A rental firm leases assembly and packing cells to factories for a season at a time. It needs a ceiling-hung four-axis SCARA robot that leaves the bench below it free. Its units are moved often, programmed by strangers and crashed now and then, and they run two shifts among cardboard dust. After a crash the firm's own fitters must be able to repair the robot. No cable or hose may hang outside the arm, where it could snag.

The robot plugs into the firm's existing controller cabinets (200 V servo supply) at the back of its base. Compressed air is at hand. It bolts under a pedestal 80 mm high that stays within 145 mm of the shoulder axis.

This is a premium machine: lost days cost the firm more than the purchase. The maker is a small builder of automation machinery with its own machine shop. It can fund one expensive production tool, and a few fitters assemble by hand.

| Need | Target or limit |
|---|---|
| Volume | 400 a year |
| Payload | 10 kg |
| Reach | 700 mm; in to 250 mm at front and sides |
| Vertical stroke | 200 mm |
| Shoulder swing | ±145° |
| Top speed, each axis alone | shoulder 400°/s, elbow 600°/s, lift 2.4 m/s, tool 1,800°/s |
| Repeatability | ±0.03 mm |
| Mounting face to raised tool tip | at most 510 mm |
| Mass | at most 58 kg |
| Protection | IP40 |
| Services at the outer arm | 24 signal lines, four 6 mm air lines |
| Runaway swing, full speed and payload | halts before the arm strikes the base |
| Mounting | four M12 on a 175 mm square; two 8 mm dowels 200 mm apart, 60 mm ahead of the shoulder axis |
| Tool seat | 22 h7 × 38 mm, 17 mm bore |

---

**Fitting the arm under the beam**

Two limits shape the layout: 700 mm of reach that folds in to 250 mm, and a raised tip no more than 510 mm under the mounting face. With equal links of 350 mm and ±145° at the elbow, the inner radius is 2 × 350 × sin 17.5° = 210 mm. Links of 450 and 250 mm would only fold in to 284 mm at the same angle.

The inner arm hangs under the base. If the outer arm hung under that, the base could shrink to its motor, whose top is 312 mm above the inner arm's underside. But the raised tip lies 296 mm below the outer arm's roof, so it would hang at 608 mm or more. So the outer arm stands on top of the inner one and swings past the base column. The raised tip is then at 456 mm. The price is that the outer arm can't fold behind the base, where it would meet the motor bulge, so the controller must limit shoulder and elbow together.

The shaft's top rises 49 mm above the mounting face. A base tall enough to hide it, with 10 mm to spare, would put the tip at 515 mm. The pedestal makes that unnecessary: it is 80 mm high, and at 145° of elbow the rack, the nearest piece that rises so far, passes 170 mm from the shoulder axis.

**Shoulder and elbow**

Cables must run inside, so both joints get hollow strain wave reducers with their motors beside them on toothed belts. An ordinary motor on the axis would block the hole. Each reducer's crossed roller bearing carries the load between its two links.

At the shoulder, 50:1 and a 32 to 48 tooth belt make 75:1. At 450°/s the motor turns at 5,625 rpm, under its 6,000. Its 2.39 N m gives 179 N m before losses; I count on 120 rated, under the reducer's 137, and 350 peak. I estimate 14.8 kg m² with the arm straight and loaded, so peak torque gives 350 / 14.8 = 24 rad/s², and full speed would take a third of a second. Holding the straight elbow still meanwhile takes about 120 N m, more than its peak, so with full payload the shoulder must start more gently.

The elbow has 30:1 and 27 to 45 teeth, or 50:1, and reaches 667°/s at 5,560 rpm. Its 1.27 N m gives 63.5 N m before losses; I count on 43 rated and 100 peak. With 2.98 kg m² that is 34 rad/s². Combined moves have to be scaled to the payload to stay within it.

**Lift and tool turn**

A ball screw of 20 mm lead would need 7,200 rpm for 2.4 m/s. A rack of module 1.5 on a 20-tooth pinion, through a 3:1 belt, does 2.76 m/s at 5,270 motor rpm. The motor gives 1.27 × 3 / 0.015 = 254 N, or 230 after losses. Shaft and payload weigh 127 N, more than half of that, so an air cylinder carries them: 25 mm bore less a 10 mm rod is 412 mm², or 144 N at 0.35 MPa. If the air fails, the 2 N m motor brake holds 400 N at the rack.

A fixed rack mesh needs backlash, which repeatability can't afford. A sprung rocker presses the rack into the pinion with a 4:1 lever: 4 × 92 = 368 N, against 680 × tan 20° = 248 N that part the teeth at peak force.

The tool turns through two belts, 3.6 × 3.5 = 12.6:1, and a ball spline. The motor's 0.64 N m gives 8.1 N m before losses, and 2,220°/s needs 4,660 rpm.

With the shaft down, 10 kg at 45 m/s², centred 100 mm under the tip, acts 516 mm below the upper spline nut. Two nuts 76 mm apart see 450 × 516 / 76 = 3.1 kN at the lower one, or about 3.4 with the shaft's own inertia. Each bears 15 kN static.

**Crashes**

A runaway shoulder carries ½ × 14.8 × 7.85² = 456 J, and the elbow ½ × 2.98 × 11.64² = 202 J. Rubber buffers for that don't fit the gaps of 12 and 14 mm between the links.

At the shoulder, two padded bolts stand on a brass slide clamped to a 5 mm steel web in the foot ring. The arm drags it along a curved slot. Two bolts at 11 kN, two faces and an assumed friction of 0.3 make 13 kN, so once the motor is cut off, 456 J take 35 mm of the 49 available. The slip force is set on the bench.

At the elbow there are only about 9 mm between stop and collision. There the outer arm crushes a 20 × 10 mm strut of soft aluminium against an M12 bolt's head. I estimate 7.3 mm of crush, a mean of 28 kN. Pads, struts and bolts are then renewed.

**Making 400 a year**

The base's two halves, both arms and the travelling bracket are A356 sand castings, milled at their seats. Die casting would need a costly tool for each, and the one tool I can fund goes to the outer arm's ABS cover, whose shape and vents would take long to make any other way. The base is split 280 mm above the inner arm's underside, so that motor, plate and belt go in from above. Castings need drafted walls, thickened round threads; the inner arm has 9 mm walls and the outer chassis 5 mm.

Flat lids, panels and harness brackets are laser-cut sheet; the two dished lids are spun. The drive housings are milled from 6061, with their bearing bore and dowel holes or feet in one set-up. Pinion and rack are 42CrMo4; their teeth must be induction-hardened, which the parts list doesn't say yet. Motors, reducers, spline shaft and nuts, cylinder, bearings and belts are bought.

**Cables that swing with the arm**

One bundle of wires and hoses passes both joints inside fixed acetal liners, with clear bores of 40 and 30 mm. Under each liner it is coiled round the axis, with 735 mm free at the shoulder and 655 at the elbow, so that the coil winds and takes part of the swing. I estimate about 300° of twist a metre near the axis, close to what the hoses bear. The hoses are heat-set to the coil.

**Assembly and repair**

Base housing, foot ring, reducer and shoulder motor come first, then the inner arm. The outer arm is built on the bench: spline hub and countershaft, the lift drive as one unit, the motors, then the shaft from below. The harness follows through the ports under the inner arm, then base mount, connector panel, lids and cover. On a hanging robot the panel unplugs and comes off, which opens a 114 × 104 mm window to the air regulator and the belt's tension screws.

**Against the brief**

- Volume: the processes suit 400 a year, with one mould besides casting patterns and spinning forms; the fitters' hours are to be tested. Cost: not costed.
- Payload of 10 kg: to be tested. The spline nuts and the drives' peaks are covered by calculation, but I haven't worked out the motors' mean torque and heat over a working cycle, or the tilting load on the reducers' bearings.
- Reach: met, 210 to 700 mm at front and sides; restricted behind the base.
- Stroke: met, 200 mm. Shoulder swing: met, ±165°.
- Speeds: the motors allow 450°/s, 667°/s, 2.76 m/s and 2,220°/s; whether each axis gets there within its travel with the full payload is to be tested. Behind the base, shoulder and elbow must stay slower.
- Repeatability: to be tested.
- Raised tip: met, 456 mm, which leaves 54 for the lift's upper crush ring. Mass: met, 52 kg.
- IP40: to be tested. Vent slits are 0.8 mm wide, and the gap round the shaft's stop collar is about 0.6 mm. The rubber collars leave 0.9 mm at each side of the rack, which is close to the 1 mm limit, so the tolerances there must be added up.
- Services: met, 24 lines and four hoses, all led inside the arm to outlets on its roof. From there the tool's own leads run in the open. So the ban on lines that could snag is missed at the tool: leads can go down the shaft's 17 mm bore, but their loop above the roof must follow the stroke and the tool's turn. Over the raised shaft it has 80 − 49 = 31 mm, less the height of the lift's lower crush ring; whether it fits must be checked. Does the firm accept that loop?
- Runaway swings: missed behind the base, where only the controller keeps the folded outer arm off the bulge. Elsewhere they halt in time on paper, with the motors cut off; both stops are to be tested. Behind the base a safety monitor of both joints' angles and speeds, separate from the controller, must cut the motors while the arm can still stop short. From full speed the elbow needs 202 / 100 = 2.02 rad, or 116°, even at peak torque, so speed must be held down there; the braking angle without power has to be worked out. The model that follows has neither this monitor nor the lift's crush rings named below, and can't be released without both.
- Crash repair: to be tested. Pads need only hand tools and struts are pressed on in place, but the shoulder's slide has to be set again on a bench, the shaft must be drawn to renew the lift's upper crush ring, and the arm must come off before its foot ring does.
- Mounting: met, four 14.3 mm holes for M12 on a 175 mm square and two 8 H7 holes 200 mm apart, 60 mm ahead of the axis. Pedestal: met, the shaft takes 49 of its 80 mm and the rack passes at 170 mm, outside its 145. Tool seat: met, 22 h7 × 38 mm, 17 mm bore.
- Controller cabinets: not shown. The motors take 200 V and the receptacle is at the back, but the firm must still say whether plug, encoder protocol and the air regulator's signals match.
- Two shifts among cardboard dust: not shown. IP40 doesn't keep dust out, so the life of belts, rack and bearings in it has to be worked out and tested.
- Frequent moves: not shown. There are eye bolts, and threads for a shipping brace, but the brace isn't in the model yet.

Weak spots remain. A full-speed elbow crash probably ruins its reducer. The stop doesn't rely on the reducer's gear, but its bearing must still hold the arm against much of the 28 kN. Whether it does, and whether the M8 and M12 stop bolts and their threads bear 13 and 28 kN from the side, must be calculated before release. The lift's 9 mm urethane rings take about 12 J each, while 12.9 kg at 2.76 m/s carry 49 J, so the lift relies on controller and brake. Behind each, a ring of soft aluminium must crush to take the other 37 J, the rotor's share and the motor's push, at a force that shaft cap, retainer and bearings bear, or shaft and payload could break loose over the bench. The reducers' bearings limit that force too, and how far has to be worked out: each kilonewton at the shaft can tilt the elbow's with 350 N m and, with the arm straight, the shoulder's with 700. The crush rings will cost some height and a longer air cylinder, whose piston now has only 5 mm to spare at each end. The harness is a wearing part and needs a life test. To change the shoulder's motor or belt, the robot must come down.

design.py (build123d, millimetres) builds the pieces and their assembly, and ends with product, the parts list, where each made piece names the folder of its shop programs. Its other words: bodies: what moves as one, the first standing still; joins: how the copies of a body hold; joints: a tree, each at 0 in the pose drawn; stops: copies that meet at the end of a range; loops: pins that close a linkage; couples: gears, screws, belts and cables; followers: pushed along until they touch; springs: their two ends; order: each copy with the way it comes from, and how far; show: about six seconds of the product at work; stands: false if it is held, hung or bolted down; mounted: what a wall, door or bench holds; along: threaded on before the wire is fixed; yearly: how many are made in a year; spec: the ratings, loads, sizes and flows of such a product; drives: what moves each axis; tools: tool points with their payload; unit: two parts of one bought reducer or screw; harnesses: wires and cables with their ends, holds and runs, cut to length. Part 1 of 5:

FILE: design.py
"""Overhead-mount four-axis SCARA robot: 700 mm reach, 200 mm stroke, 10 kg payload.

Each link has its own frame: x forward from its joint, y to the left, z up from the inner arm's underside.
"""
import math
from functools import cache
from typing import NamedTuple

from build123d import *


PITCH = {3: 0.5, 4: 0.7, 5: 0.8, 6: 1, 8: 1.25, 10: 1.5, 12: 1.75}  # ISO 261 coarse threads
CLEAR = {3: 3.4, 4: 4.5, 5: 5.5, 6: 6.6, 8: 9}  # ISO 273 clearance holes
HEAD = {3: 5.5, 4: 7, 5: 8.5, 6: 10, 8: 13, 12: 18}  # ISO 4762
CLINCH = {3: (4.2, 6.3, 1.5), 4: (5.4, 7.9, 2)}  # self-clinching nuts: hole, body, height
WASHER = {5: (10, 5.3, 1), 6: (12, 6.4, 1.6)}  # ISO 7089: outside, bore, thickness
SERRATED_T = 0.5  # DIN 6798 A, M4
WAYS = {"+X": (1, 0, 0), "-X": (-1, 0, 0), "+Y": (0, 1, 0), "-Y": (0, -1, 0), "+Z": (0, 0, 1), "-Z": (0, 0, -1)}
CENTRE = ((0, 0),)
CUT = Mode.SUBTRACT
LEAD_IN, TIGHT, K5, SLIP, STRETCH = 0.5, 0.01, 0.005, 0.02, 0.97  # chamfers; pressed pins; bearing journals; slipped pins and rings; soft caps and sleeves


def polar(r, angle, about=(0, 0)):
    return about[0] + r * math.cos(math.radians(angle)), about[1] + r * math.sin(math.radians(angle))


def circle_of(count, d, start=0, about=(0, 0)):
    return [polar(d / 2, start + 360 * k / count, about) for k in range(count)]


def both_sides(*points):
    return [(x, side * y) for x, y in points for side in (1, -1)]


class Holes(NamedTuple):
    """Like holes, entered from the side `way` at `level`; points are in the other two coordinates."""
    kind: str  # drill, flat (a counterbore), ream, tap, tap through, or seat (bored, with a lead-in)
    d: float
    way: str
    level: float
    depth: float
    points: tuple = CENTRE

    def places(self, above=0):
        k, out = "XYZ".index(self.way[1]), Vector(WAYS[self.way])
        return [Plane(Vector(*p[:k], self.level, *p[k:]) + out * above, x_dir=(k > 0, k == 0, 0), z_dir=out).location for p in self.points]


class Servo(NamedTuple):
    frame: float
    stator: float
    brake: float
    cap: float
    pilot: float
    bolt_circle: float
    screw: int
    shaft: float
    reach: float


class Reducer(NamedTuple):
    flange: float
    flange_t: float
    bolt_circle: float
    screw: int
    body: float
    depth: float
    output: float
    output_z: float
    output_circle: float
    shaft: float
    bore: float
    input: float
    input_z: float
    input_circle: float


class Key(NamedTuple):
    """DIN 6885 A, square."""
    width: int
    length: int
    in_shaft: float
    in_hub: float


class Belt(NamedTuple):
    """An HTD belt from a small pulley to a large one."""
    pitch: int
    width: float
    teeth: int
    small: int
    large: int

    def radius(self, teeth):
        return teeth * self.pitch / math.tau

    def face(self):
        """From the belt's middle to the end of a pulley's teeth."""
        return self.width / 2 + 1

    def wheels(self, large_at, small_at):
        return [(*large_at, self.radius(self.large)), (*small_at, self.radius(self.small))]

    def taut(self, wheels_at, slack, tight):
        """The setting between slack and tight at which the belt just fits its wheels."""
        for _ in range(40):
            middle = (slack + tight) / 2
            if sum(wrap * abs(w[2]) + run for w, _, wrap, run in belt_path(wheels_at(middle))) < self.pitch * self.teeth:
                slack = middle
            else:
                tight = middle
        return round(middle, 2)

    def centres(self):
        return self.taut(lambda c: self.wheels((0, 0), (c, 0)), 40, 300)


class Pulley(NamedTuple):
    """A bought pulley, centred on its belt, with its hub above. Without a key, its bore has the shaft's flat."""
    belt: Belt
    teeth: int
    bore: float
    key: Key
    hub: float

    def hub_end(self):
        return self.belt.face() + self.hub

    def key_middle(self):
        return self.hub_end() - self.key.length / 2


def belt_path(wheels):
    """For each wheel (x, y, pitch radius; negative on the belt's back), anticlockwise: where the belt meets it, its wrap, and the run that follows."""
    runs = []
    for (x0, y0, r0), (x1, y1, r1) in zip(wheels, wheels[1:] + wheels[:1]):
        span = math.hypot(x1 - x0, y1 - y0)
        runs.append((math.atan2(y1 - y0, x1 - x0) - math.acos((r0 - r1) / span), math.sqrt(span ** 2 - (r0 - r1) ** 2)))
    return [(w, runs[k - 1][0], (math.copysign(1, w[2]) * (runs[k][0] - runs[k - 1][0])) % math.tau, runs[k][1]) for k, w in enumerate(wheels)]


# ---- Axes and pose
INNER_LENGTH, OUTER_LENGTH, STROKE = 350, 350, 200
J1_RANGE, J2_RANGE, T_RANGE = 165, 145, 360
J1_STOP, J2_STOP = J1_RANGE + 1, J2_RANGE + 0.5  # the lugs meet their stops just past the controller's limits
BASE_YAW, J1_POSE, J2_POSE, Z_POSE = 90, -87, -88, -10

# ---- Bought drives
J1_MOTOR = Servo(frame=80, stator=80, brake=0, cap=60, pilot=70, bolt_circle=90, screw=5, shaft=19, reach=35)
J2_MOTOR = Servo(frame=60, stator=64, brake=0, cap=44, pilot=50, bolt_circle=70, screw=4, shaft=14, reach=30)
Z_MOTOR = J2_MOTOR._replace(brake=24)
T_MOTOR = J2_MOTOR._replace(stator=48, cap=38, shaft=11, reach=25)
ENCODER_LENGTH, MOTOR_FLANGE, MOTOR_PILOT, SOCKET_HEIGHT, POWER_SOCKET, SHAFT_FLAT = 20, 7, 3, 7, 20, 1
J1_REDUCER = Reducer(flange=175, flange_t=14, bolt_circle=158, screw=6, body=140, depth=40, output=118, output_z=30, output_circle=88, shaft=55, bore=46, input=64, input_z=48, input_circle=55)
J2_REDUCER = Reducer(flange=147, flange_t=11, bolt_circle=132, screw=5, body=115, depth=32.5, output=97, output_z=25, output_circle=72, shaft=44, bore=36, input=54, input_z=39.5, input_circle=45)
J1_RATIO, J2_RATIO, REDUCER_SCREWS, INPUT_THREAD = 50, 30, 12, 4.5
OUTPUT_SCREW = {5: 16, 6: 20}  # each ends 1 short of its thread's floor
J1_BELT = Belt(pitch=5, width=15, teeth=72, small=32, large=48)
J2_BELT = Belt(pitch=5, width=15, teeth=64, small=27, large=45)
Z_BELT = Belt(pitch=5, width=15, teeth=70, small=18, large=54)  # pulls 237 N at the drive's peak
T_BELT = Belt(pitch=3, width=15, teeth=89, small=20, large=72)  # 183 N
SPLINE_BELT = Belt(pitch=5, width=25, teeth=113, small=16, large=56)  # 494 N
J1_BELT_Z, J2_BELT_Z, Z_BELT_X, T_BELT_Z, SPLINE_BELT_Z = 190, 157.5, 225.5, 195.5, 148.5
BELT_LAND, BELT_BACK = 0.114, 0.234  # HTD section, in pitches from the cords
BELT_TOOTH = ((0.1, 0.39), (0.26, 0.25), (0.3, 0.06), (0.38, 0))  # half a round tooth and its root fillet, in pitches
GROOVE, GROOVE_FLARE = (0.432, 0.312, 0.096), 7  # HTD, ISO 13050: depth, bottom radius and tip radius in pitches (5M: 2.16, 1.56, 0.48); degrees a side
HUB_WALL, PULLEY_FLANGE, TAKE_UP = 7, 1.5, 3
J1_MOTOR_PULLEY = Pulley(J1_BELT, J1_BELT.small, J1_MOTOR.shaft, Key(6, 25, 3.5, 2.8), hub=9.5)
J2_MOTOR_PULLEY = Pulley(J2_BELT, J2_BELT.small, J2_MOTOR.shaft, Key(5, 22, 3, 2.3), hub=9.5)
Z_MOTOR_PULLEY = J2_MOTOR_PULLEY._replace(belt=Z_BELT, teeth=Z_BELT.small)
T_MOTOR_PULLEY = Pulley(T_BELT, T_BELT.small, T_MOTOR.shaft, None, hub=6)
PINION_SHAFT, COUNTERSHAFT = 12, 12
PINION_PULLEY = Pulley(Z_BELT, Z_BELT.large, PINION_SHAFT, Key(4, 25, 2.5, 1.8), hub=8.5)
LARGE_COUNTER_PULLEY = Pulley(T_BELT, T_BELT.large, COUNTERSHAFT, Key(4, 22, 2.5, 1.8), hub=8.5)
SMALL_COUNTER_PULLEY = LARGE_COUNTER_PULLEY._replace(belt=SPLINE_BELT, teeth=SPLINE_BELT.small, hub=7.5)

# ---- Base
BASE_TOP, BASE_SPLIT, BASE_FOOT = 455, 280, 112
BASE_WALL = 10
COLUMN_R, FOOT_R, FOOT_TOP, WAIST_Z = 100, 115, 130, 236
FOOT_SEAM, FOOT_BEVEL = 128, 4
FOOT_TAPS = Holes("tap", 6, "-Z", FOOT_SEAM, 13, both_sides(*[polar(106, angle) for angle in (45, 90, 135)]))
FLANGE, FLANGE_BOW, FLANGE_CORNER, FLANGE_ROOT = 220, 2000, 20, 426
BULGE_BACK, BULGE_EDGE = -188, 10
BULGE_KNEE, BULGE_CORNER = (-92, 96.5), (-183, 66)
BULGE_FLOOR, BULGE_ROOF = ((60, 152), (210, 197)), ((210, 300), (60, 320))  # cones about J1: radius, height
BOX_FACE, BOX_HALF, BOX_TOP = -126, 68, 446
PANEL_Z, PANEL_SIZE, WINDOW_SIZE, SHEET = 380, (132, 128), (114, 104), 2
MOUNT_HOLES = Holes("drill", 14.3, "+Z", BASE_TOP, 28, both_sides((87.5, 87.5), (-87.5, 87.5)))  # for M12 on a 175 square
CORNER_FLAT, CORNER_FLAT_R = 433, 16  # under each corner of the flange, round its bolt
MOUNT_SPOTS = Holes("flat", 24, "-Z", CORNER_FLAT, 2, MOUNT_HOLES.points)
MOUNT_DOWELS = Holes("ream", 8, "+Z", BASE_TOP, 14, both_sides((60, 100)))  # 8 H7
LID_RECESS, LID_RECESS_DEPTH, TOP_LID, LID_SHEET = 222, 5, 217, 1.5
RECESS_RUN_OUT = (10, 30)  # where the recess breaks through the flange's sides, a slot leaves 0.7 lands in place of feather edges: width, travel
TOP_LID_TAPS = Holes("tap", 4, "+Z", BASE_TOP - LID_RECESS_DEPTH, 8, circle_of(8, 206, 22.5))
PANEL_TAPS = Holes("tap", 4, "-X", BOX_FACE, 8, [(y, PANEL_Z + z) for y, z in both_sides((60, 58), (-60, 58))])
SPLIT_SEAT = 296
BULGE_BOSS, COLUMN_BOSS = 24, 22  # round the joint's screws
SPLIT_TAPS = Holes("tap", 6, "+Z", BASE_SPLIT, 12, both_sides((-168, 53), (-87, 87), polar(84, 62)))
SPLIT_DOWELS = Holes("ream", 6 - TIGHT, "+Z", BASE_SPLIT, 9, [polar(89, 80), polar(89, -80)])
EYE_TAPS = Holes("tap", 8, "-Z", 187, 15, both_sides((-160, 48)))
MAIN_PLUG, BASE_USER_PLUG, BALANCE_UNION = (31, 401), (-27, 407), (14, 355)  # on the panel: y, z
BASE_UNIONS = [(-15, 368), (-42, 368), (-15, 342), (-42, 342)]
MAIN_SHELL, MAIN_FLANGE, MAIN_SCREWS = 44, 52, 56
USER_SHELL, USER_FLANGE, USER_SCREWS = 25, 35, 39
UNION_THREAD = 10
# Inside the base
J1_SEAT, BASE_FLOOR, J1_PLATE_Z, J1_PLATE_T = 120, 140, 206, 6
J1_MOTOR_AT = (-J1_BELT.centres(), 0)
J1_FLANGE_TAPS = Holes("tap", 6, "-Z", J1_SEAT, 13, circle_of(REDUCER_SCREWS, J1_REDUCER.bolt_circle))
J1_PLATE_TAPS = Holes("tap", 5, "+Z", J1_PLATE_Z, 12, both_sides((-66, 54), (-102, 54)))
BASE_BRACKET_TAPS = Holes("tap", 5, "+Z", BASE_SPLIT, 10, both_sides(polar(78, 30)))
BASE_SHELF_EDGE = ((62, 58), (76, 39), (85, 10))  # 4 clear of the cored wall and bosses of the mount, which stray 1.5
REGULATOR_Y, REGULATOR_Z, REGULATOR_PITCH = -40, 372, 20  # its screws face the window
BASE_CLIP_Z, BASE_BOARD_X, EARTH_AT, SHELF_TIE = 406, 52, (28, 46), (50, 46)
CELL_D, CELL_LENGTH, CELL_REACH, CELL_END = 14.5, 50, 15.5, -3
CELL_STUD_AT, PANEL_EARTH_AT, SCREEN_STUD_AT = (30, 354), (-2, 385), (-49, 383)  # on the panel's back: y, z

# ---- Inner arm
ARM_DEPTH, ARM_TAIL_R, ARM_ELBOW_R, ARM_FLANK_R = 100, 95, 81, 1320
ARM_PARTING, ARM_DRAFT, ARM_BEVEL = 55, 1.5, (12, 16)
ARM_WALL, ARM_DECK = 9, 76
ELBOW = ((INNER_LENGTH, 0),)
SHOULDER_BOSS, SHOULDER_TOP, ELBOW_BOSS, ELBOW_TOP = 182, 104, 158, 101
ELBOW_LEDGE = (290, 305, 81)  # round the elbow's boss: where its ramp starts and ends, height
CAP_DEPTH, CAP_RING, CAP_FLAT = 20, 128, 66
SHOULDER_PORT, ELBOW_PORT, BELLY_PORT, SPY_PORT = 104, 86, 60, 24  # openings under the lids
BELLY_X, BELLY_LID, ELBOW_LID, ELBOW_LID_Z, SPY_LID_X, SPY_LID, SPY_AT = 252, 84, 106, 10, 266, 78, (253, -10)
CAP_TAPS = Holes("tap", 4, "-Z", LID_SHEET, 8, circle_of(4, 116, 45))
ELBOW_LID_TAPS = Holes("tap", 4, "-Z", ELBOW_LID_Z, 8, circle_of(4, 96, 45, ELBOW[0]))
BELLY_TAPS = Holes("tap through", 4, "-Z", 0, ARM_WALL, circle_of(4, 73, 45, (BELLY_X, 0)))
SPY_TAPS = Holes("tap through", 4, "+Z", ARM_DEPTH, ARM_WALL, [(233, 0), *both_sides((264, 32))])
J1_LUG = (91, 128, 6, 110)  # from, to, half width, top
ARM_FLOOR, INNER_CLIP_X, INNER_EARTH_AT = CAP_DEPTH + ARM_WALL, 122, (112, -30)  # the harness bracket lies on the floor over the shoulder cap
INNER_BRACKET_SPOTS = Holes("flat", 11, "-Z", CAP_DEPTH, 2, both_sides((70, 24)))  # they stay bare, to earth the arm
BLANK_SPOTS = Holes("flat", 10, "-Z", 0, 8, both_sides((200, 63)))  # in the belly's bevel: threads for the shipping brace, blanked in use
BLANK_TAPS = Holes("tap", 4, "-Z", BLANK_SPOTS.depth, 9, BLANK_SPOTS.points)
COIL_CLIP_TAP, COIL_CLIP_BOSS, COIL_CLIP_TURN = Holes("tap", 5, "-Z", ARM_DECK - 2, 12, [(264, 8)]), 14, 30  # the clip at the fixed end of the elbow's coil
SEAL_RECESS, LINER_WALL, LINER_FLANGE, LINER_SEAT = 2, 2, 3, ARM_DECK + 1.5

# ---- Outer arm. A ring is the plan at one level: tail end, tail radius, half width, nose end.
TUB_BOTTOM, TUB_RIM, NOSE_BOTTOM, NOSE_BOSS = 114, 168, 98, (84, 92)
KEEL_PLAN, KEEL_RAMP, KEEL_DRAFT = ((205, 57), (314, 57, 30), (348, 42)), ((218, TUB_BOTTOM), (350, 102)), 33  # the underside swells toward the nose
TUB_WALL, TUB_FLOOR, COVER_WALL, SKIRT_WALL = 5, 120, 3, 2.5
TUB_RINGS = {TUB_BOTTOM: (-79, 79, 61, 401), 141: (-81, 80.5, 62.2, 411), TUB_RIM: (-83, 82, 63.5, 417.5)}
SIDE_RINGS = {TUB_RIM: (-85.5, 83.5, 64.5, 419.5), 234: (-78, 81, 63, 417), 300: (-57, 74, 60.5, 413)}
BAND_RINGS = {TUB_RIM: (-86, 84, 65, 420), 177: (-85.8, 83.8, 64.8, 419.8)}
CREASE_RING, CREASE_HEIGHTS = (-67, 77, 63, 418), ((-67, 272), (180, 250), (418, 205))
EAVES_RING, ROOF_HEIGHTS, ROOF_CROWN = (-35, 60, 46, 387), ((-35, 295), (180, 285), (387, 251)), 600
NOSE_LENGTH, FLANK_START = 1.2, 190  # the nose is an ellipse of that many half widths
QUILL = ((OUTER_LENGTH, 0),)
RACK_X, CYLINDER_AT, CYLINDER_TOP = OUTER_LENGTH - 60, (269, -32), 391
SHAFT_WINDOW, CYLINDER_WINDOW, RACK_WINDOW = 62, 40, (28, 20)
SHAFT_DISH = ((28, 254), (55, 272))  # a cone sunk into the roof round the shaft: radius, height
SIDE_VENT = (87, 232, 250, 245, 90)  # a sunk panel of slots: upright edge, bottom, top, far end at the bottom and at the top
TAIL_VENTS = ((-32, 219, 240, -71, -66), (-32, 245, 261, -64, -57))
VENT_RECESS, VENT_SLOT, VENT_PITCH, VENT_LENGTH, VENT_RIB = 0.6, 2, 4, 18, 2
VENT_FLOOR, VENT_SLIT = 1.7, 0.8  # each slot is a groove with a slit in its floor, which a 1 mm wire can't pass
RUBBER_T, RACK_PLAY, COLLAR_SQUEEZE, CYLINDER_SKIRT = 6, (0.9, 0.4), 0.25, 254  # rubber collars close the windows round rack and cylinder
PAD_AT, PAD_SIZE, PAD_Z, PAD_WINDOW = (94, 21.5), (96, 49), 286, (73, 39)
ARM_USER_PLUG, ARM_UNIONS = (77, 21.5), [(105, 13.5), (105, 29.5), (121, 13.5), (121, 29.5)]
PAD_SCREWS = [(PAD_AT[0] + x, PAD_AT[1] + y) for x, y in both_sides((42, 19), (-42, 19))]
J2_LUG = (106, 134, 25, 102)  # from, to, half width, bottom; it spreads the stop's force over the floor
FRONT_POSTS, REAR_POSTS = both_sides((308, 54)), [(64, 62), (92, -59)]
POST_NOTCH = (10, 12, 6)  # in the lower edge, at each cover screw: width, reach, depth
# Inside the outer arm
FRONT_POST, REAR_POST, POST_SEAT, INSERT_LENGTH = 55, 85, 136, 8
J2_BOSS_TOP, NUT_SEAT, CYLINDER_SEAT, COUNTER_SEAT, IDLER_SEAT = 134, 134, 127, 120, 130
J2_MOTOR_ANGLE, J2_ADAPTER_T = -19, 11
J2_MOTOR_AT = polar(J2_BELT.centres(), J2_MOTOR_ANGLE)
COUNTER_AT, T_MOTOR_ANGLE, BRIDGE_T, PEDESTAL = (166, 24), 233, 9, 37.5
MOTOR_PLATE_T = 8  # aluminium plates on solid legs lead the heat of the Z and T motors into the casting, at about 1 K a watt
T_MOTOR_AT = polar(T_BELT.centres(), T_MOTOR_ANGLE, COUNTER_AT)
IDLER_X, IDLER_D, IDLER_BORE, IDLER_WIDTH, IDLER_TRAVEL, IDLER_FOOT, IDLER_FLATS = 251.5, 28, 12, 27, 5, 22, 17
MODULE, PINION_TEETH = 1.5, 20
RACK_WIDTH, RACK_RIB, RACK_TIPS, RACK_BACK, RACK_RIB_BACK = 20, 10, 18, 26, 31
RACK_FOOT, RACK_TOP, RACK_GAPS = 64, 468, range(-25, 49)  # at the bottom of the stroke, its plain end still stands in the roof's collar
RACK_PITCH_Y = RACK_TIPS + MODULE
PINION_AT, Z_MOTOR_ANGLE = (RACK_PITCH_Y - MODULE * PINION_TEETH / 2, 227), 250  # y, z
Z_MOTOR_AT = polar(Z_BELT.centres(), Z_MOTOR_ANGLE, PINION_AT)
MOTOR_BAY, MOTOR_BAY_FLOOR = (110, 218, -53.5, 9, 8.5), 119  # milled, so that the Z motor has its whole take-up in every casting
HOUSING_X, HOUSING_HALF, HOUSING_EAVES, HOUSING_TOP = (212, 244, 253, 277, 301), 57, 230, 252  # legs' ends, back, wing, bearing block, cheek
HOUSING_LEGS, LOW_LEG_TOP, BLOCK_SIDE, CHEEK_Y = (-43, 37), 190, -14, 47.5
# A rocker presses the rack into the pinion with 4 x 92 N, more than the 248 N that part them at peak force, so both flanks always bear.
ROLLER = (5, 10, 16, 12)  # NATR 5: bore, inner ring, outside, width
ROLLER_AT = (RACK_RIB_BACK + ROLLER[2] / 2, PINION_AT[1])
PIVOT_AT, PIVOT_D, PIVOT_LENGTH, PIVOT_SUNK = (ROLLER_AT[0], ROLLER_AT[1] + 17), 8, 30, 5
SPRING_AT = (35.5, 176)
MESH_SPRING = {"wire": 1.25, "outer": 8, "active_coils": 7, "free_length": 23, "fitted_length": 15}
J2_FLANGE_TAPS = Holes("tap", 5, "-Z", TUB_BOTTOM, 11, circle_of(REDUCER_SCREWS, J2_REDUCER.bolt_circle))
J2_ADAPTER_TAPS = Holes("tap", 5, "+Z", TUB_RIM, 11, [(62, 28), (82, 20), (44, -61)])
T_PLATE_TAPS = Holes("tap", 5, "+Z", PEDESTAL, 13, [(118, 20), (119, 49), (131, 49)])
BRIDGE_TAPS = Holes("tap", 5, "+Z", TUB_RIM, 13, [(120, 35), (159, 51.5), (175, 51.5)])
BRIDGE_DOWELS = Holes("ream", 4 - TIGHT, "+Z", TUB_RIM, 7, [(150, 52), (185, 52)])
BLOCK_TAPS = Holes("tap", 5, "+Z", TUB_RIM, 14, [(251, 51), (270, 51)])  # the pinion housing bridges the spline belt: no foot stands inside its loop
LEG_TAPS = BLOCK_TAPS._replace(points=[(238, -50), (236, 51)])
HOUSING_DOWELS = Holes("ream", 4 - TIGHT, "+Z", TUB_RIM, 7, [(260.5, 51), (228, -51)])
STAND_TAPS = Holes("tap", 4, "+Z", TUB_RIM, 10, [(52.5, 59.5), (75, 59.5)])
ARM_BRACKET_TAPS = Holes("tap", 5, "+Z", TUB_RIM, 10, both_sides(polar(71, 135)))
NUT_TAPS = Holes("tap", 4, "+Z", NUT_SEAT, 12, circle_of(6, 66, 30, QUILL[0]))
Z_PLATE_TAPS = Holes("tap", 6, "-X", HOUSING_X[0], 12, [(-50, 192), (-50, 220), (47, 180)])
STAND_X, STAND_Y, STAND_TOE = (46.5, 80), 48, 65.5
ARM_CLIP_Z, ARM_BOARD_X = 244, -46
CLIP_D, CLIP_WALL, CLIP_REACH = 21, 2, 18
BOARD_SIZE, BOARD_T, BOARD_POST, BOARD_HOLES = (44, 64), 1.6, 8, both_sides((17.5, 27.5), (-17.5, 27.5))

# ---- Swing stops. Each arrests its arm from full speed with the full payload; pad and bolt are then renewed.
# J1: both padded bolts stand on a brass slide, which conical washers clamp on a web of the foot ring. The arm's lug drags it along a curved slot.
J1_STOP_R, SLIDE_TRAVEL, SLIDE_WIDTH, SLIDE_PLAY = 101, 28, 18, 1  # the travel is in degrees each way
SHOE_T, SLIDE_NUT_T = 3, 6
STOP_SLEEVE, CONICAL_WASHER = (17, 8), (18, 8.4, 2)  # outside, length; DIN 6796 M8: outside, bore, thickness
J1_BOLT_ANGLE = J1_STOP + math.degrees(math.asin((J1_LUG[2] + STOP_SLEEVE[0] / 2) / J1_STOP_R))
J1_STOP_TAPS = Holes("tap through", 8, "-Z", 0, SLIDE_NUT_T, both_sides(polar(J1_STOP_R, J1_BOLT_ANGLE)))
# J2: the outer arm's lug crushes a strut of soft aluminium against a bolt's head, and halts before the arm reaches the base.
J2_STOP_R, STRUT_REACH, STRUT_WIDTH, STRUT_T, STRUT_EYE, STRUT_GRIP = 120, 35, 20, 10, 24, 0.1
J2_STOP_TAPS = Holes("tap through", 12, "+Z", ARM_DEPTH, 22, both_sides(polar(J2_LUG[2] + STRUT_REACH, J2_STOP + 90, polar(J2_STOP_R, J2_STOP, ELBOW[0]))))

# ---- Shaft and travelling bracket, about the shaft's axis, at the top of the stroke
SHAFT_D, SHAFT_BORE, SHAFT_TIP, SHAFT_TOP, SEAT_D, SEAT_LENGTH = 25, 17, -1, 504, 22, 38  # tool seat 22 h7
SHAFT_CAP_D, SHAFT_CAP_LENGTH = 46, 42
CAP_THREAD, CAP_PITCH, CAP_PILOT, SHAFT_COLLAR = 22, 1, 18, (30, 7)
BOWL_R, BOWL_BOTTOM, BOWL_PARTING, BOWL_TOP, BOWL_DRAFT, WEB_BOTTOM = 33, 40, 60, 76, 2, 56
LUG_BACK, LUG_TOP, RETAINER_T, RETAINER_TOP = 39, 96, 5, 88
ROD_AT = (CYLINDER_AT[0] - OUTER_LENGTH, CYLINDER_AT[1])
BEARING_SEAT, DAMPER, OVERRUN, PISTON_RESERVE = 50, (46, 28, 9), 1, 5
RETAINER_GAP = 0.4  # under the flange, so that the spigot clamps the outer rings
# Two spline nuts 76 apart guide the shaft, in a hub on bearings 90 apart. At full stroke 10 kg at 45 m/s2, 100 under the tip, bend it with 215 N m:
# 3.4 kN at most on a nut that bears 15 static, and 3 kN on a bearing that bears 10.
NUT_D, NUT_Z, NUT_CIRCLE, NUT_FLANGE, SPLINE_WEB = 46, (104, 174), 34, (74, 6), 6
UPPER_NUT_D, UPPER_NUT_Z, UPPER_NUT_CIRCLE, UPPER_NUT_FLANGE = 42, (185, 245), 51, (62, 7)
QUILL_BEARING, QUILL_BEARING_Z, QUILL_HOUSING_D, QUILL_FOOT = (60, 66, 78, 10), 208, 94, 14  # 6812
QUILL_TAPS = Holes("tap", 5, "+Z", TUB_RIM, 13, both_sides((339, 55), (402, 22)))
QUILL_DOWELS = Holes("ream", 4 - TIGHT, "+Z", TUB_RIM, 7, both_sides((321, 55)))
RETAINER_TAPS = Holes("tap", 4, "+Z", BOWL_TOP, 9, circle_of(4, 56, 45))
CYLINDER_D, CYLINDER_HEAD, CYLINDER_PORT, CYLINDER_TURN, ROD_END = 28, 30, 8.5, -8, 86
PINION_BEARING, SHAFT_BEARING = (12, 17.1, 28, 8), (25, 32, 47, 12)  # 6001, 7005: bore, inner ring, outside, width
COUNTER_BEARING, BRIDGE_BEARING = (10, 13.8, 22, 6), (12, 15.8, 24, 6)  # 6900, 6901
PINION_SEAT = Holes("seat", PINION_BEARING[2], "+X", HOUSING_X[3], 31, [PINION_AT])
SPACER_TAP = Holes("tap through", 4, "+Z", HOUSING_TOP, 12, [(PINION_SEAT.level - PINION_SEAT.depth / 2, PINION_AT[0])])
RACK_TAPS = Holes("tap through", 5, "+Y", RACK_RIB_BACK, RACK_RIB_BACK - RACK_TIPS, [(0, 74), (0, 88)])
LOWER_STOP = SHAFT_TOP - SHAFT_CAP_LENGTH - STROKE - OVERRUN - DAMPER[2]


def spline_wheels(idler_y):
    return SPLINE_BELT.wheels(QUILL[0], COUNTER_AT) + [(IDLER_X, idler_y, -IDLER_D / 2 - BELT_BACK * SPLINE_BELT.pitch)]


IDLER_AT = (IDLER_X, SPLINE_BELT.taut(spline_wheels, -20, 8))


# ---- Features that many pieces share; those that return nothing work on the part being built
def disc(d, z0, z1, at=CENTRE, mode=Mode.ADD):
    with Locations(*[(x, y, (z0 + z1) / 2) for x, y in at]):
        Cylinder(d / 2, abs(z1 - z0), mode=mode)


def boss(d, root, tip, at=CENTRE, mode=Mode.ADD, draft=1.5):
    """A drafted boss, d across at its tip."""
    radii = (d / 2 + abs(tip - root) * math.tan(math.radians(draft)), d / 2)
    with Locations(*[(x, y, (root + tip) / 2) for x, y in at]):
        Cone(*(radii if tip > root else radii[::-1]), abs(tip - root), mode=mode)


def outline(*corners):
    """A polygon; a corner (u, v, r) is rounded."""
    with BuildSketch() as shape:
        add(Face(Wire.make_polygon([c[:2] for c in corners])))
        for u, v, r in (c for c in corners if len(c) > 2):
            fillet(shape.vertices().sort_by_distance((u, v, 0))[0], r)
    return shape.sketch


def oblong(x0, x1, y0, y1, r=0):
    return outline(*[(*c, r) if r else c for c in ((x0, y0), (x1, y0), (x1, y1), (x0, y1))])


def centred(at, size, r=0, grow=0):
    return oblong(*[at[k] + side * (size[k] / 2 + grow) for k in (0, 1) for side in (-1, 1)], r)


def slab(sketch, start, end, mode=Mode.ADD, plane=Plane.XY, taper=0):
    extrude(plane.offset(start) * sketch, amount=abs(end - start), dir=plane.z_dir * math.copysign(1, end - start), taper=taper, mode=mode)


def turned(*profile, mode=Mode.ADD):
    revolve(Plane.XZ * outline(*profile), Axis.Z, mode=mode)


def slots(d, travel, angle, at):
    with BuildSketch() as shape:
        with Locations(*at):
            SlotCenterToCenter(travel, d, rotation=angle)
    return shape.sketch


def hexagon(across_flats):
    return outline(*circle_of(6, across_flats / math.cos(math.pi / 6)))


def drill(*patterns):
    for h in patterns:
        r = h.d / 2
        profile = [(r + LEAD_IN, 0), (r, -LEAD_IN), (r, -h.depth)] if h.kind == "seat" else [(r, 0), (r, -h.depth)]
        if h.kind in ("tap", "ream"):  # the drill goes on under a blind thread or reamed seat
            core, extra = (r - PITCH[h.d] / 2, 3 * PITCH[h.d]) if h.kind == "tap" else (r - 0.1, 1)
            profile += [(core, -h.depth), (core, -h.depth - extra)]
        cutter = Solid.revolve(Plane.XZ * outline((0, 0), *profile, (0, profile[-1][1])).face(), 360, Axis.Z)
        add([place * cutter for place in h.places()], mode=CUT)


def creases(part, least=8):
    """The edges at which the surface turns by more than `least` degrees."""
    sides = {}
    for face in part.faces():
        for edge in face.edges():
            sides.setdefault(edge, []).append(face)
    return ShapeList(e for e, f in sides.items() if len(f) == 2 and f[0].normal_at(e @ 0.5).get_angle(f[1].normal_at(e @ 0.5)) > least)


# ---- Outer bodies, and the rooms inside them
@cache
def column(wall=0):
    low, top = (BASE_FLOOR, BASE_TOP) if wall else (FOOT_SEAM, FLANGE_ROOT + 4)
    with BuildPart() as body:
        with BuildSketch(Plane.XZ):
            with BuildLine():
                side = Polyline((FOOT_R - wall, max(FOOT_TOP, low + 1)), (FOOT_R - wall, low), (0, low), (0, top), (COLUMN_R - wall, top), (COLUMN_R - wall, WAIST_Z))
                TangentArc(side @ 1, side @ 0, tangent=(0, -1))
            make_face()
        revolve()
    return body.part


@cache
def bulge(wall=0):
    (kx, ky), (cx, cy) = BULGE_KNEE, BULGE_CORNER
    ky, cx, cy = ky - wall, cx + wall, cy - 0.7 * wall
    with BuildPart() as body:
        with BuildSketch() as plan:
            with BuildLine():
                Polyline((cx, -cy), (kx, -ky), (-15, -ky), (-15, ky), (kx, ky), (cx, cy))
                ThreePointArc((cx, cy), (BULGE_BACK + wall, 0), (cx, -cy))
            make_face()
            fillet(plan.vertices().filter_by_position(Axis.X, kx - 1, kx + 1), 100)
            fillet(plan.vertices().group_by(Axis.X)[0], 18 - wall)
        extrude(amount=BASE_TOP, dir=(0, 0, 1))
        floor, roof = [(r, z + wall) for r, z in BULGE_FLOOR], [(r, z - wall) for r, z in BULGE_ROOF]
        turned((0, floor[0][1]), *floor, *roof, (0, roof[1][1]), mode=Mode.INTERSECT)
        fillet([e for e in creases(body.part, 45) if (e @ 0.5).X < -16], BULGE_EDGE - wall / 2)
    return body.part


def flange_plan():
    half = FLANGE / 2
    corner = half - half ** 2 / (2 * FLANGE_BOW)
    with BuildSketch() as plan:
        with BuildLine():
            for k in range(4):
                ThreePointArc(polar(corner * math.sqrt(2), 90 * k - 45), polar(half, 90 * k), polar(corner * math.sqrt(2), 90 * k + 45))
        make_face()
        fillet(plan.vertices(), FLANGE_CORNER)
    return plan.sketch


@cache
def base_skin():
    with BuildPart() as flange:
        slab(flange_plan(), FLANGE_ROOT - 20, BASE_TOP)
        turned((0, FLANGE_ROOT - 16), (COLUMN_R - 1, FLANGE_ROOT - 16), (COLUMN_R + 2, FLANGE_ROOT, 5), (160, FLANGE_ROOT + 5), (160, BASE_TOP), (0, BASE_TOP), mode=Mode.INTERSECT)
        edge = MOUNT_HOLES.points[0][0] - CORNER_FLAT_R
        for k in range(4):
            slab(Rot(0, 0, 90 * k) * oblong(edge, FLANGE, edge, FLANGE, CORNER_FLAT_R), FLANGE_ROOT - 1, CORNER_FLAT, CUT)
    with BuildPart() as body:
        add([column(), bulge()])
        fillet([e for e in creases(body.part) if FOOT_TOP + 5 < (e @ 0.5).Z < FLANGE_ROOT], 6)
        slab(outline((-BOX_HALF, 300), (BOX_HALF, 300), (BOX_HALF, BOX_TOP, 6), (0, BOX_TOP + 1.5), (-BOX_HALF, BOX_TOP, 6)), BOX_FACE, -40, plane=Plane.YZ)
        add(flange.part)
    return body.part


@cache
def base_room():
    """The hollow of both base castings, less the bosses that stand in it."""
    with BuildPart() as room:
        add([column(BASE_WALL), bulge(BASE_WALL)])
        slab(oblong(BASE_WALL - BOX_HALF, BOX_HALF - BASE_WALL, 290, PANEL_Z + WINDOW_SIZE[1] / 2 + 2, 8), BOX_FACE + 11, -40, plane=Plane.YZ)
        for y, z in PANEL_TAPS.points:
            slab(centred((y * 1.1, z), (24, 16), 6), BOX_FACE, BOX_FACE + 16, CUT, Plane.YZ)
        disc(BULGE_BOSS, BASE_SPLIT - 22, SPLIT_SEAT + 20, SPLIT_TAPS.points[:4], CUT)
        disc(COLUMN_BOSS, BASE_SPLIT - 22, SPLIT_SEAT + 2, SPLIT_TAPS.points[4:], CUT)
        disc(18, BASE_SPLIT - 18, SPLIT_SEAT, SPLIT_DOWELS.points, CUT)
    return room.part


def arm_plan(inset=0):
    """Two circles joined by hollow flanks."""
    a, b = ARM_FLANK_R + ARM_TAIL_R, ARM_FLANK_R + ARM_ELBOW_R
    x = (a * a - b * b + INNER_LENGTH ** 2) / (2 * INNER_LENGTH)
    y = math.sqrt(a * a - x * x)
    r1, r2 = ARM_TAIL_R - inset, ARM_ELBOW_R - inset
    tail, waist, elbow = both_sides((x * r1 / a, y * r1 / a)), both_sides((x, y - ARM_FLANK_R - inset)), both_sides((INNER_LENGTH + (x - INNER_LENGTH) * r2 / b, y * r2 / b))
    with BuildSketch() as plan:
        with BuildLine():
            ThreePointArc(tail[0], (-r1, 0), tail[1])
            ThreePointArc(tail[1], waist[1], elbow[1])
            ThreePointArc(elbow[1], (INNER_LENGTH + r2, 0), elbow[0])
            ThreePointArc(elbow[0], waist[0], tail[0])
        make_face()
    return plan.sketch


@cache
def arm_skin(wall=0):
    with BuildPart() as body:
        slab(arm_plan(wall), ARM_PARTING, ARM_DEPTH - wall, taper=ARM_DRAFT)
        slab(arm_plan(wall), ARM_PARTING, wall, taper=ARM_DRAFT)
        for end in (0, -1):
            face = body.faces().sort_by(Axis.Z)[end]
            chamfer(face.edges(), ARM_BEVEL[1] - wall / 2, ARM_BEVEL[0] - wall / 2, reference=face)
        fillet(creases(body.part), 12 - wall)
        with BuildSketch(Plane.XZ):  # the underside sweeps up round the elbow
            with BuildLine():
                sweep_up = TangentArc((INNER_LENGTH - 5, wall), (INNER_LENGTH + 90, 25 + wall), tangent=(1, 0))
                Polyline(sweep_up @ 1, (INNER_LENGTH + 90, -5), (INNER_LENGTH - 5, -5), sweep_up @ 0)
            make_face()
        extrude(amount=100, both=True, mode=CUT)
    return body.part


def parabola(points, x):
    return sum(z * math.prod((x - u) / (at - u) for u, _ in points if u != at) for at, z in points)


def roof_height(x, y=0):
    return parabola(ROOF_HEIGHTS, x) - y * y / (2 * ROOF_CROWN)


def ring_poles(ring, inset=0):
    """Bezier poles of one side of the outer arm: the round tail, a flank that eases into the parallel side, the elliptical nose."""
    tail, r, half, nose = ring[0] + inset, ring[1] - inset, ring[2] - inset, ring[3] - inset
    neck, handle = nose - NOSE_LENGTH * half, 0.55
    return [(tail, 0), (tail, handle * r), (tail + r - handle * r, r), (tail + r, r), (tail + r + 35, r), (FLANK_START - 125, half), (FLANK_START, half), (FLANK_START + 50, half),
            (neck - 50, half), (neck, half), (neck + handle * (nose - neck), half), (nose, handle * half), (nose, 0)]


def ring_wire(side):
    poles = [(x, -y, z) for x, y, z in side] + [tuple(p) for p in side[-2::-1]]
    return Wire([Edge.make_bezier(*poles[k:k + 4]) for k in range(0, len(poles) - 1, 3)])


def ring_loft(rings, inset=0):
    return Solid.make_loft([ring_wire([(x, y, z) for x, y in ring_poles(ring, inset)]) for z, ring in rings.items()])


def sloping(poles, height):
    """A ring that falls toward the nose."""
    slopes = [roof_height(x + 0.5) - roof_height(x - 0.5) for x, _ in ring_poles(EAVES_RING)]
    knots = [3 * round(k / 3) for k in range(len(poles))]
    return [Vector(x, y, height(*poles[k]) + slopes[k] * (x - poles[k][0])) for (x, y), k in zip(poles, knots)]


@cache
def cover_skin(wall=0):
    crease = sloping(ring_poles(CREASE_RING, wall), lambda x, y: parabola(CREASE_HEIGHTS, x) - 0.3 * wall)
    eaves = sloping(ring_poles(EAVES_RING, 0.6 * wall), lambda x, y: roof_height(x, y) - wall)
    foot, low, high = ([a + (b - a) * t for a, b in zip(crease, eaves)] for t in (-1, -0.4, 1.3))
    with BuildPart() as body:
        add(ring_loft(SIDE_RINGS, wall))
        shoulder = [[(p.X, p.Y, TUB_RIM - 10) for p in foot], low, high, [(p.X, p.Y, 320) for p in high]]
        add(Solid.make_loft([ring_wire(ring) for ring in shoulder], ruled=True), mode=Mode.INTERSECT)
        for x in (-100, 170, 440):
            with BuildSketch(Plane.YZ.offset(x)):
                with BuildLine():
                    crown = ThreePointArc(*[(y, roof_height(x, y) - wall) for y in (-100, 0, 100)])
                    Polyline(crown @ 1, crown @ 1 + (0, 100), crown @ 0 + (0, 100), crown @ 0)
                make_face()
        loft(mode=CUT)
        fillet([e for e in creases(body.part) if (e @ 0.5).Z > TUB_RIM + 1], 11 - wall)
    return body.part


def clearance(taps, way, level, depth):
    return Holes("drill", CLEAR[taps.d], way, level, depth, taps.points)


def motor_taps(servo, at, thickness):
    return Holes("tap through", servo.screw, "+Z", thickness, thickness, circle_of(4, servo.bolt_circle, 45, at))


def clinch_holes(d, points):
    return Holes("drill", CLINCH[d][0], "+Z", SHEET, SHEET, points)


def stud_holes(*points):
    return Holes("drill", 4, "+Z", SHEET, SHEET, points)


def gear_outline(module, teeth, tip):
    """Involute teeth of 20 degrees, one of them on the x axis."""
    pressure, r = math.radians(20), module * teeth / 2
    base, root = r * math.cos(pressure), r - 1.25 * module

    def half_tooth(radius):
        a = math.acos(min(base / radius, 1))
        return math.degrees(math.pi / (2 * teeth) + math.tan(pressure) - pressure - math.tan(a) + a)

    radii = (root, (root + base) / 2, base, (base + r) / 2, r, (r + tip) / 2, tip)
    flanks = [[polar(radius, 360 * k / teeth + side * half_tooth(radius)) for radius in radii[::-side]] for k in range(teeth) for side in (-1, 1)]
    return Face(Wire([e for a, b in zip(flanks, flanks[1:] + flanks[:1]) for e in (Edge.make_spline([Vector(p) for p in a]), Edge.make_line(a[-1], b[0]))]))


# ---- Base
J1_BOSS = J1_REDUCER.flange + 2
J1_BORE = Holes("seat", J1_REDUCER.body, "-Z", J1_SEAT, BASE_FLOOR - J1_SEAT)
EYE_SPOTS = Holes("flat", 34, "-Z", EYE_TAPS.level - 12, 12, EYE_TAPS.points)  # the ring turns freely until its collar seats
SPLIT_SPOTS = Holes("flat", 12, "+Z", SPLIT_SEAT + 20, 20, SPLIT_TAPS.points)
SPLIT_HOLES = clearance(SPLIT_TAPS, "-Z", BASE_SPLIT, SPLIT_SEAT - BASE_SPLIT)
SPLIT_SOCKETS = SPLIT_DOWELS._replace(d=6 + SLIP, way="-Z")


def housing_room(stock=0):
    with BuildPart() as room:
        add(base_room())
        boss(16, BASE_FLOOR - 1, J1_PLATE_Z + stock, J1_PLATE_TAPS.points, CUT)
        slab(slots(22, 20, 0, [(x - 10, y) for x, y in EYE_TAPS.points]), BASE_FLOOR, J1_PLATE_Z + 5, CUT)
        disc(EYE_SPOTS.d + 10, BASE_FLOOR, EYE_TAPS.level + 8, EYE_TAPS.points, CUT)
        disc(16, BASE_FLOOR - 1, BASE_FLOOR + 9, FOOT_TAPS.points, CUT)
        slab(slots(18, 30, 0, [(x + 15, y) for x, y in BASE_BRACKET_TAPS.points]), BASE_SPLIT - 18, BASE_SPLIT + 10, CUT)
    return room.part


def make_base_housing():
    with BuildPart() as housing:
        add(base_skin())
        add(housing_room(), mode=CUT)
        split(bisect_by=Plane.XY.offset(BASE_SPLIT), keep=Keep.BOTTOM)
        disc(J1_BOSS, J1_SEAT, FOOT_SEAM)
        drill(J1_BORE, J1_FLANGE_TAPS, FOOT_TAPS, EYE_SPOTS, EYE_TAPS)
        drill(SPLIT_TAPS, SPLIT_DOWELS, J1_PLATE_TAPS, BASE_BRACKET_TAPS)
    return housing.part


FOOT_T, FOOT_BORE = FOOT_SEAM - BASE_FOOT, J1_BOSS + 1
FOOT_HOLES = (Holes("flat", 12, "-Z", 0, 7, FOOT_TAPS.points), clearance(FOOT_TAPS, "-Z", 0, FOOT_T))
SLIDE_WEB = (SHOE_T + SLIDE_PLAY, FOOT_T - SLIDE_NUT_T - SLIDE_PLAY)  # its lower and upper face, which stay bare
SHOE_HOLES = clearance(J1_STOP_TAPS, "-Z", 0, SHOE_T)


def stop_arc(width, travel=0):
    """A curved slot through both stop bolts of J1, and so many degrees past them."""
    ends = both_sides(polar(J1_STOP_R, J1_BOLT_ANGLE - travel))
    with BuildSketch() as shape:
        SlotArc(Edge.make_three_point_arc(ends[0], (-J1_STOP_R, 0), ends[1]), width)
    return shape.sketch


def slide_groove():
    return stop_arc(SLIDE_WIDTH + SLIDE_PLAY, SLIDE_TRAVEL)


def slide_slot():
    return stop_arc(SHOE_HOLES.d, SLIDE_TRAVEL)

def make_foot_ring():
    """Surrounds the reducer's flange and carries the sliding stop of J1."""
    with BuildPart() as foot:
        disc(2 * FOOT_R, 0, FOOT_T)
        chamfer(foot.edges().sort_by(Axis.Z)[0], FOOT_BEVEL)
        disc(FOOT_BORE, 0, FOOT_T, mode=CUT)
        slab(slide_groove(), 0, SLIDE_WEB[0], CUT)
        slab(slide_groove(), SLIDE_WEB[1], FOOT_T, CUT)
        slab(slide_slot(), *SLIDE_WEB, CUT)
        drill(*FOOT_HOLES)
    return foot.part


def slide_plate(holes):
    with BuildPart() as plate:
        slab(stop_arc(SLIDE_WIDTH), 0, holes.depth)
        drill(holes)
    return plate.part


def make_j1_stop_shoe():
    return slide_plate(SHOE_HOLES)


def make_j1_stop_nut():
    return slide_plate(J1_STOP_TAPS)


def panel_window():
    return centred((0, PANEL_Z), WINDOW_SIZE, 10)


def make_base_mount():
    with BuildPart() as mount:
        add(base_skin())
        add(base_room(), mode=CUT)
        split(bisect_by=Plane.XY.offset(BASE_SPLIT))
        slab(panel_window(), BOX_FACE, BOX_FACE + 18, CUT, Plane.YZ)
        disc(LID_RECESS, TOP_LID_TAPS.level, BASE_TOP, mode=CUT)
        for angle in range(0, 360, 90):
            slab(slots(*RECESS_RUN_OUT, angle + 90, [polar(FLANGE / 2, angle)]), TOP_LID_TAPS.level, BASE_TOP, CUT)
        drill(MOUNT_HOLES, MOUNT_SPOTS, MOUNT_DOWELS, TOP_LID_TAPS, PANEL_TAPS, SPLIT_SPOTS, SPLIT_HOLES, SPLIT_SOCKETS)
    return mount.part


def round_lid(d, taps, at=CENTRE):
    with BuildPart() as lid:
        disc(d, 0, LID_SHEET, at)
        drill(clearance(taps, "-Z", 0, LID_SHEET))
    return lid.part


def make_top_lid():
    return round_lid(TOP_LID, TOP_LID_TAPS)


MAIN_PLUG_NUTS = clinch_holes(4, circle_of(4, MAIN_SCREWS, 45, MAIN_PLUG))
BASE_USER_NUTS = clinch_holes(3, circle_of(4, USER_SCREWS, 45, BASE_USER_PLUG))
PANEL_STUDS = stud_holes(PANEL_EARTH_AT, SCREEN_STUD_AT, CELL_STUD_AT)


def make_connector_panel():
    with BuildPart() as panel:
        slab(centred((0, PANEL_Z), PANEL_SIZE, 5), 0, SHEET)
        disc(MAIN_SHELL - 1, 0, SHEET, [MAIN_PLUG], CUT)
        disc(USER_SHELL - 1, 0, SHEET, [BASE_USER_PLUG], CUT)
        disc(UNION_THREAD + 0.4, 0, SHEET, [*BASE_UNIONS, BALANCE_UNION], CUT)
        drill(clearance(PANEL_TAPS, "-Z", 0, SHEET), MAIN_PLUG_NUTS, BASE_USER_NUTS, PANEL_STUDS)
    return panel.part


def motor_plate(plan, servo, at, taps, fixings, belt_angle, play=0.4, slot=None):
    """Carries a motor; slots along the belt set its tension."""
    with BuildPart() as plate:
        slab(plan, 0, taps.level)
        disc(servo.pilot + play, 0, taps.level, [at], CUT)
        slab(slots(slot or CLEAR[fixings.d], TAKE_UP, belt_angle, fixings.points), 0, taps.level, CUT)
        drill(taps)
    return plate.part


J1_MOTOR_TAPS = motor_taps(J1_MOTOR, J1_MOTOR_AT, J1_PLATE_T)


def make_j1_motor_plate():
    return motor_plate(centred(J1_MOTOR_AT, (84, 126), 8), J1_MOTOR, J1_MOTOR_AT, J1_MOTOR_TAPS, J1_PLATE_TAPS, 0)


def pulley_tip(belt, teeth):
    return belt.radius(teeth) - BELT_LAND * belt.pitch


@cache
def pulley_section(belt, teeth):
    """Round-bottomed grooves whose flanks flare out through rounded tips."""
    tip, (depth, bottom_r, tip_r) = pulley_tip(belt, teeth), (share * belt.pitch for share in GROOVE)
    apex = (tip - depth + bottom_r - bottom_r / math.sin(math.radians(GROOVE_FLARE)), 0)
    groove = outline((*apex, bottom_r), *[polar(tip + 1 - apex[0], side * GROOVE_FLARE, apex) for side in (-1, 1)])
    with BuildSketch() as section:
        Circle(tip)
        add([Rot(0, 0, 360 * k / teeth) * groove for k in range(teeth)], mode=CUT)
        fillet([v for v in section.vertices() if math.hypot(v.X, v.Y) > tip - 0.01], tip_r)
    return section.sketch


def toothed_pulley(belt, outside, inside, holes):
    """Turned from toothed bar; outside and inside run upward, as (radius, z)."""
    tip = max(outside)[0]
    with BuildPart() as pulley:
        slab(pulley_section(belt, belt.large), outside[0][1], outside[-1][1])
        turned(*[(r + (r == tip), z) for r, z in outside], *inside[::-1], mode=Mode.INTERSECT)
        drill(holes)
    return pulley.part


INPUT_WEB, INPUT_PILOT = 6, 4.5


def input_pulley(reducer, belt, middle):
    """A cup on the reducer's input end, which is z = 0: its belt, outside, inside and screw holes."""
    tip, top, low, pilot, bore = pulley_tip(belt, belt.large), middle + belt.face(), middle - belt.face(), reducer.input / 2, reducer.bore / 2
    hub = [(tip - 2.5, -INPUT_PILOT), (tip - 2.5, low)] if low > 0 else []
    inside = [(pilot + LEAD_IN, -INPUT_PILOT), (pilot, LEAD_IN - INPUT_PILOT), (pilot, 0), (bore, 0), (bore, INPUT_WEB), (pilot, INPUT_WEB), (pilot, top)]
    return belt, [*hub, (tip, low), (tip, top)], inside, Holes("drill", CLEAR[4], "-Z", 0, INPUT_WEB, circle_of(6, reducer.input_circle))


J1_INPUT_Z, J2_INPUT_Z = J1_SEAT + J1_REDUCER.input_z, TUB_BOTTOM + J2_REDUCER.input_z
J1_PULLEY = input_pulley(J1_REDUCER, J1_BELT, J1_BELT_Z - J1_INPUT_Z)
J2_PULLEY = input_pulley(J2_REDUCER, J2_BELT, J2_BELT_Z - J2_INPUT_Z)


def make_j1_input_pulley():
    return toothed_pulley(*J1_PULLEY)


def make_j2_input_pulley():
    return toothed_pulley(*J2_PULLEY)


CLIP_FACE = CLIP_D / 2 + CLIP_WALL
CLIP_TAB = (-10, CLIP_REACH + 8)
BASE_TAB = (REGULATOR_Y - 18, CLIP_TAB[1])


def board_holes(x):
    return [(x + u, v) for u, v in BOARD_HOLES]


def clip_hole(height):
    return Holes("drill", CLEAR[5], "-X", CLIP_FACE, SHEET, [(CLIP_REACH, height)])


def harness_bracket(edge, tab, fixings, clip, *holes):
    """A shelf for a board, with a tab that holds the harness on the joint's axis. Beside the tab the shelf stands back from the bend."""
    root, top, half = CLIP_FACE + 2 * SHEET, clip.points[0][1] + 9, edge[0][1]
    right = [(root + 2, -half, 4), (root + 2, tab[0])] if tab[0] > -half else []
    with BuildPart() as bracket:
        slab(outline(*right, (root, tab[0]), (root, tab[1]), (root + 2, tab[1]), (root + 2, half, 4), *[(x, y, 4) for x, y in edge], *[(x, -y, 4) for x, y in edge[::-1]]), 0, SHEET)
        slab(outline((root + 1, 0), (root + 1, SHEET), (CLIP_FACE + SHEET, SHEET, SHEET), (CLIP_FACE + SHEET, top), (CLIP_FACE, top), (CLIP_FACE, 0, 2 * SHEET)), -tab[1], -tab[0], plane=Plane.XZ)
        fillet(bracket.edges().filter_by(Axis.X).group_by(Axis.Z)[-1], 4)
        disc(CLEAR[5], 0, SHEET, [(abs(x), y) for x, y in fixings.points], CUT)
        drill(clip, *holes)
    return bracket.part


BASE_CLIP_HOLE, ARM_CLIP_HOLE = clip_hole(BASE_CLIP_Z - BASE_SPLIT), clip_hole(ARM_CLIP_Z - TUB_RIM)
BASE_BOARD_POSTS, ARM_BOARD_POSTS = clinch_holes(3, board_holes(BASE_BOARD_X)), clinch_holes(3, board_holes(-ARM_BOARD_X))
EARTH_STUD, SHELF_TIE_HOLES = stud_holes(EARTH_AT), Holes("drill", 4, "+Z", SHEET, SHEET, circle_of(2, 10, 90, SHELF_TIE))
REGULATOR_NUTS = Holes("drill", CLINCH[4][0], "+X", CLIP_FACE + SHEET, SHEET, circle_of(2, REGULATOR_PITCH, 0, (REGULATOR_Y, REGULATOR_Z - BASE_SPLIT)))


def make_base_harness_bracket():
    return harness_bracket(BASE_SHELF_EDGE, BASE_TAB, BASE_BRACKET_TAPS, BASE_CLIP_HOLE, BASE_BOARD_POSTS, EARTH_STUD, SHELF_TIE_HOLES, REGULATOR_NUTS)


def make_arm_harness_bracket():
    return harness_bracket([(51, 58), (70, 34)], CLIP_TAB, ARM_BRACKET_TAPS, ARM_CLIP_HOLE, ARM_BOARD_POSTS, EARTH_STUD)


def bare_board():
    with BuildPart() as board:
        slab(centred((0, 0), BOARD_SIZE), 0, BOARD_T)
        disc(3.2, 0, BOARD_T, BOARD_HOLES, CUT)
    return board.part


def make_backup_board():
    return bare_board()


def make_encoder_hub_board():
    return bare_board()


# ---- Inner arm
J1_OUTPUT_Z, J2_OUTPUT_Z = J1_SEAT - J1_REDUCER.output_z, TUB_BOTTOM - J2_REDUCER.output_z


def o_ring_bore(reducer):
    return 2 * (reducer.shaft // 2) + 10


def liner_flange(reducer):
    return reducer.bore + 16


def liner_holes(reducer, at=CENTRE):
    return Holes("drill", CLEAR[3], "-Z", LINER_SEAT - LINER_FLANGE, LINER_FLANGE, circle_of(3, reducer.bore + 8, 60, at[0]))


def liner_seat(reducer, at, z):
    """The face for the liner's flange, from below, and its threads, from the O-ring's recess."""
    top = z - SEAL_RECESS
    return Holes("flat", liner_flange(reducer) + 2, "-Z", ARM_DECK, LINER_SEAT - ARM_DECK, at), Holes("tap through", 3, "+Z", top, top - ARM_DECK, liner_holes(reducer, at).points)
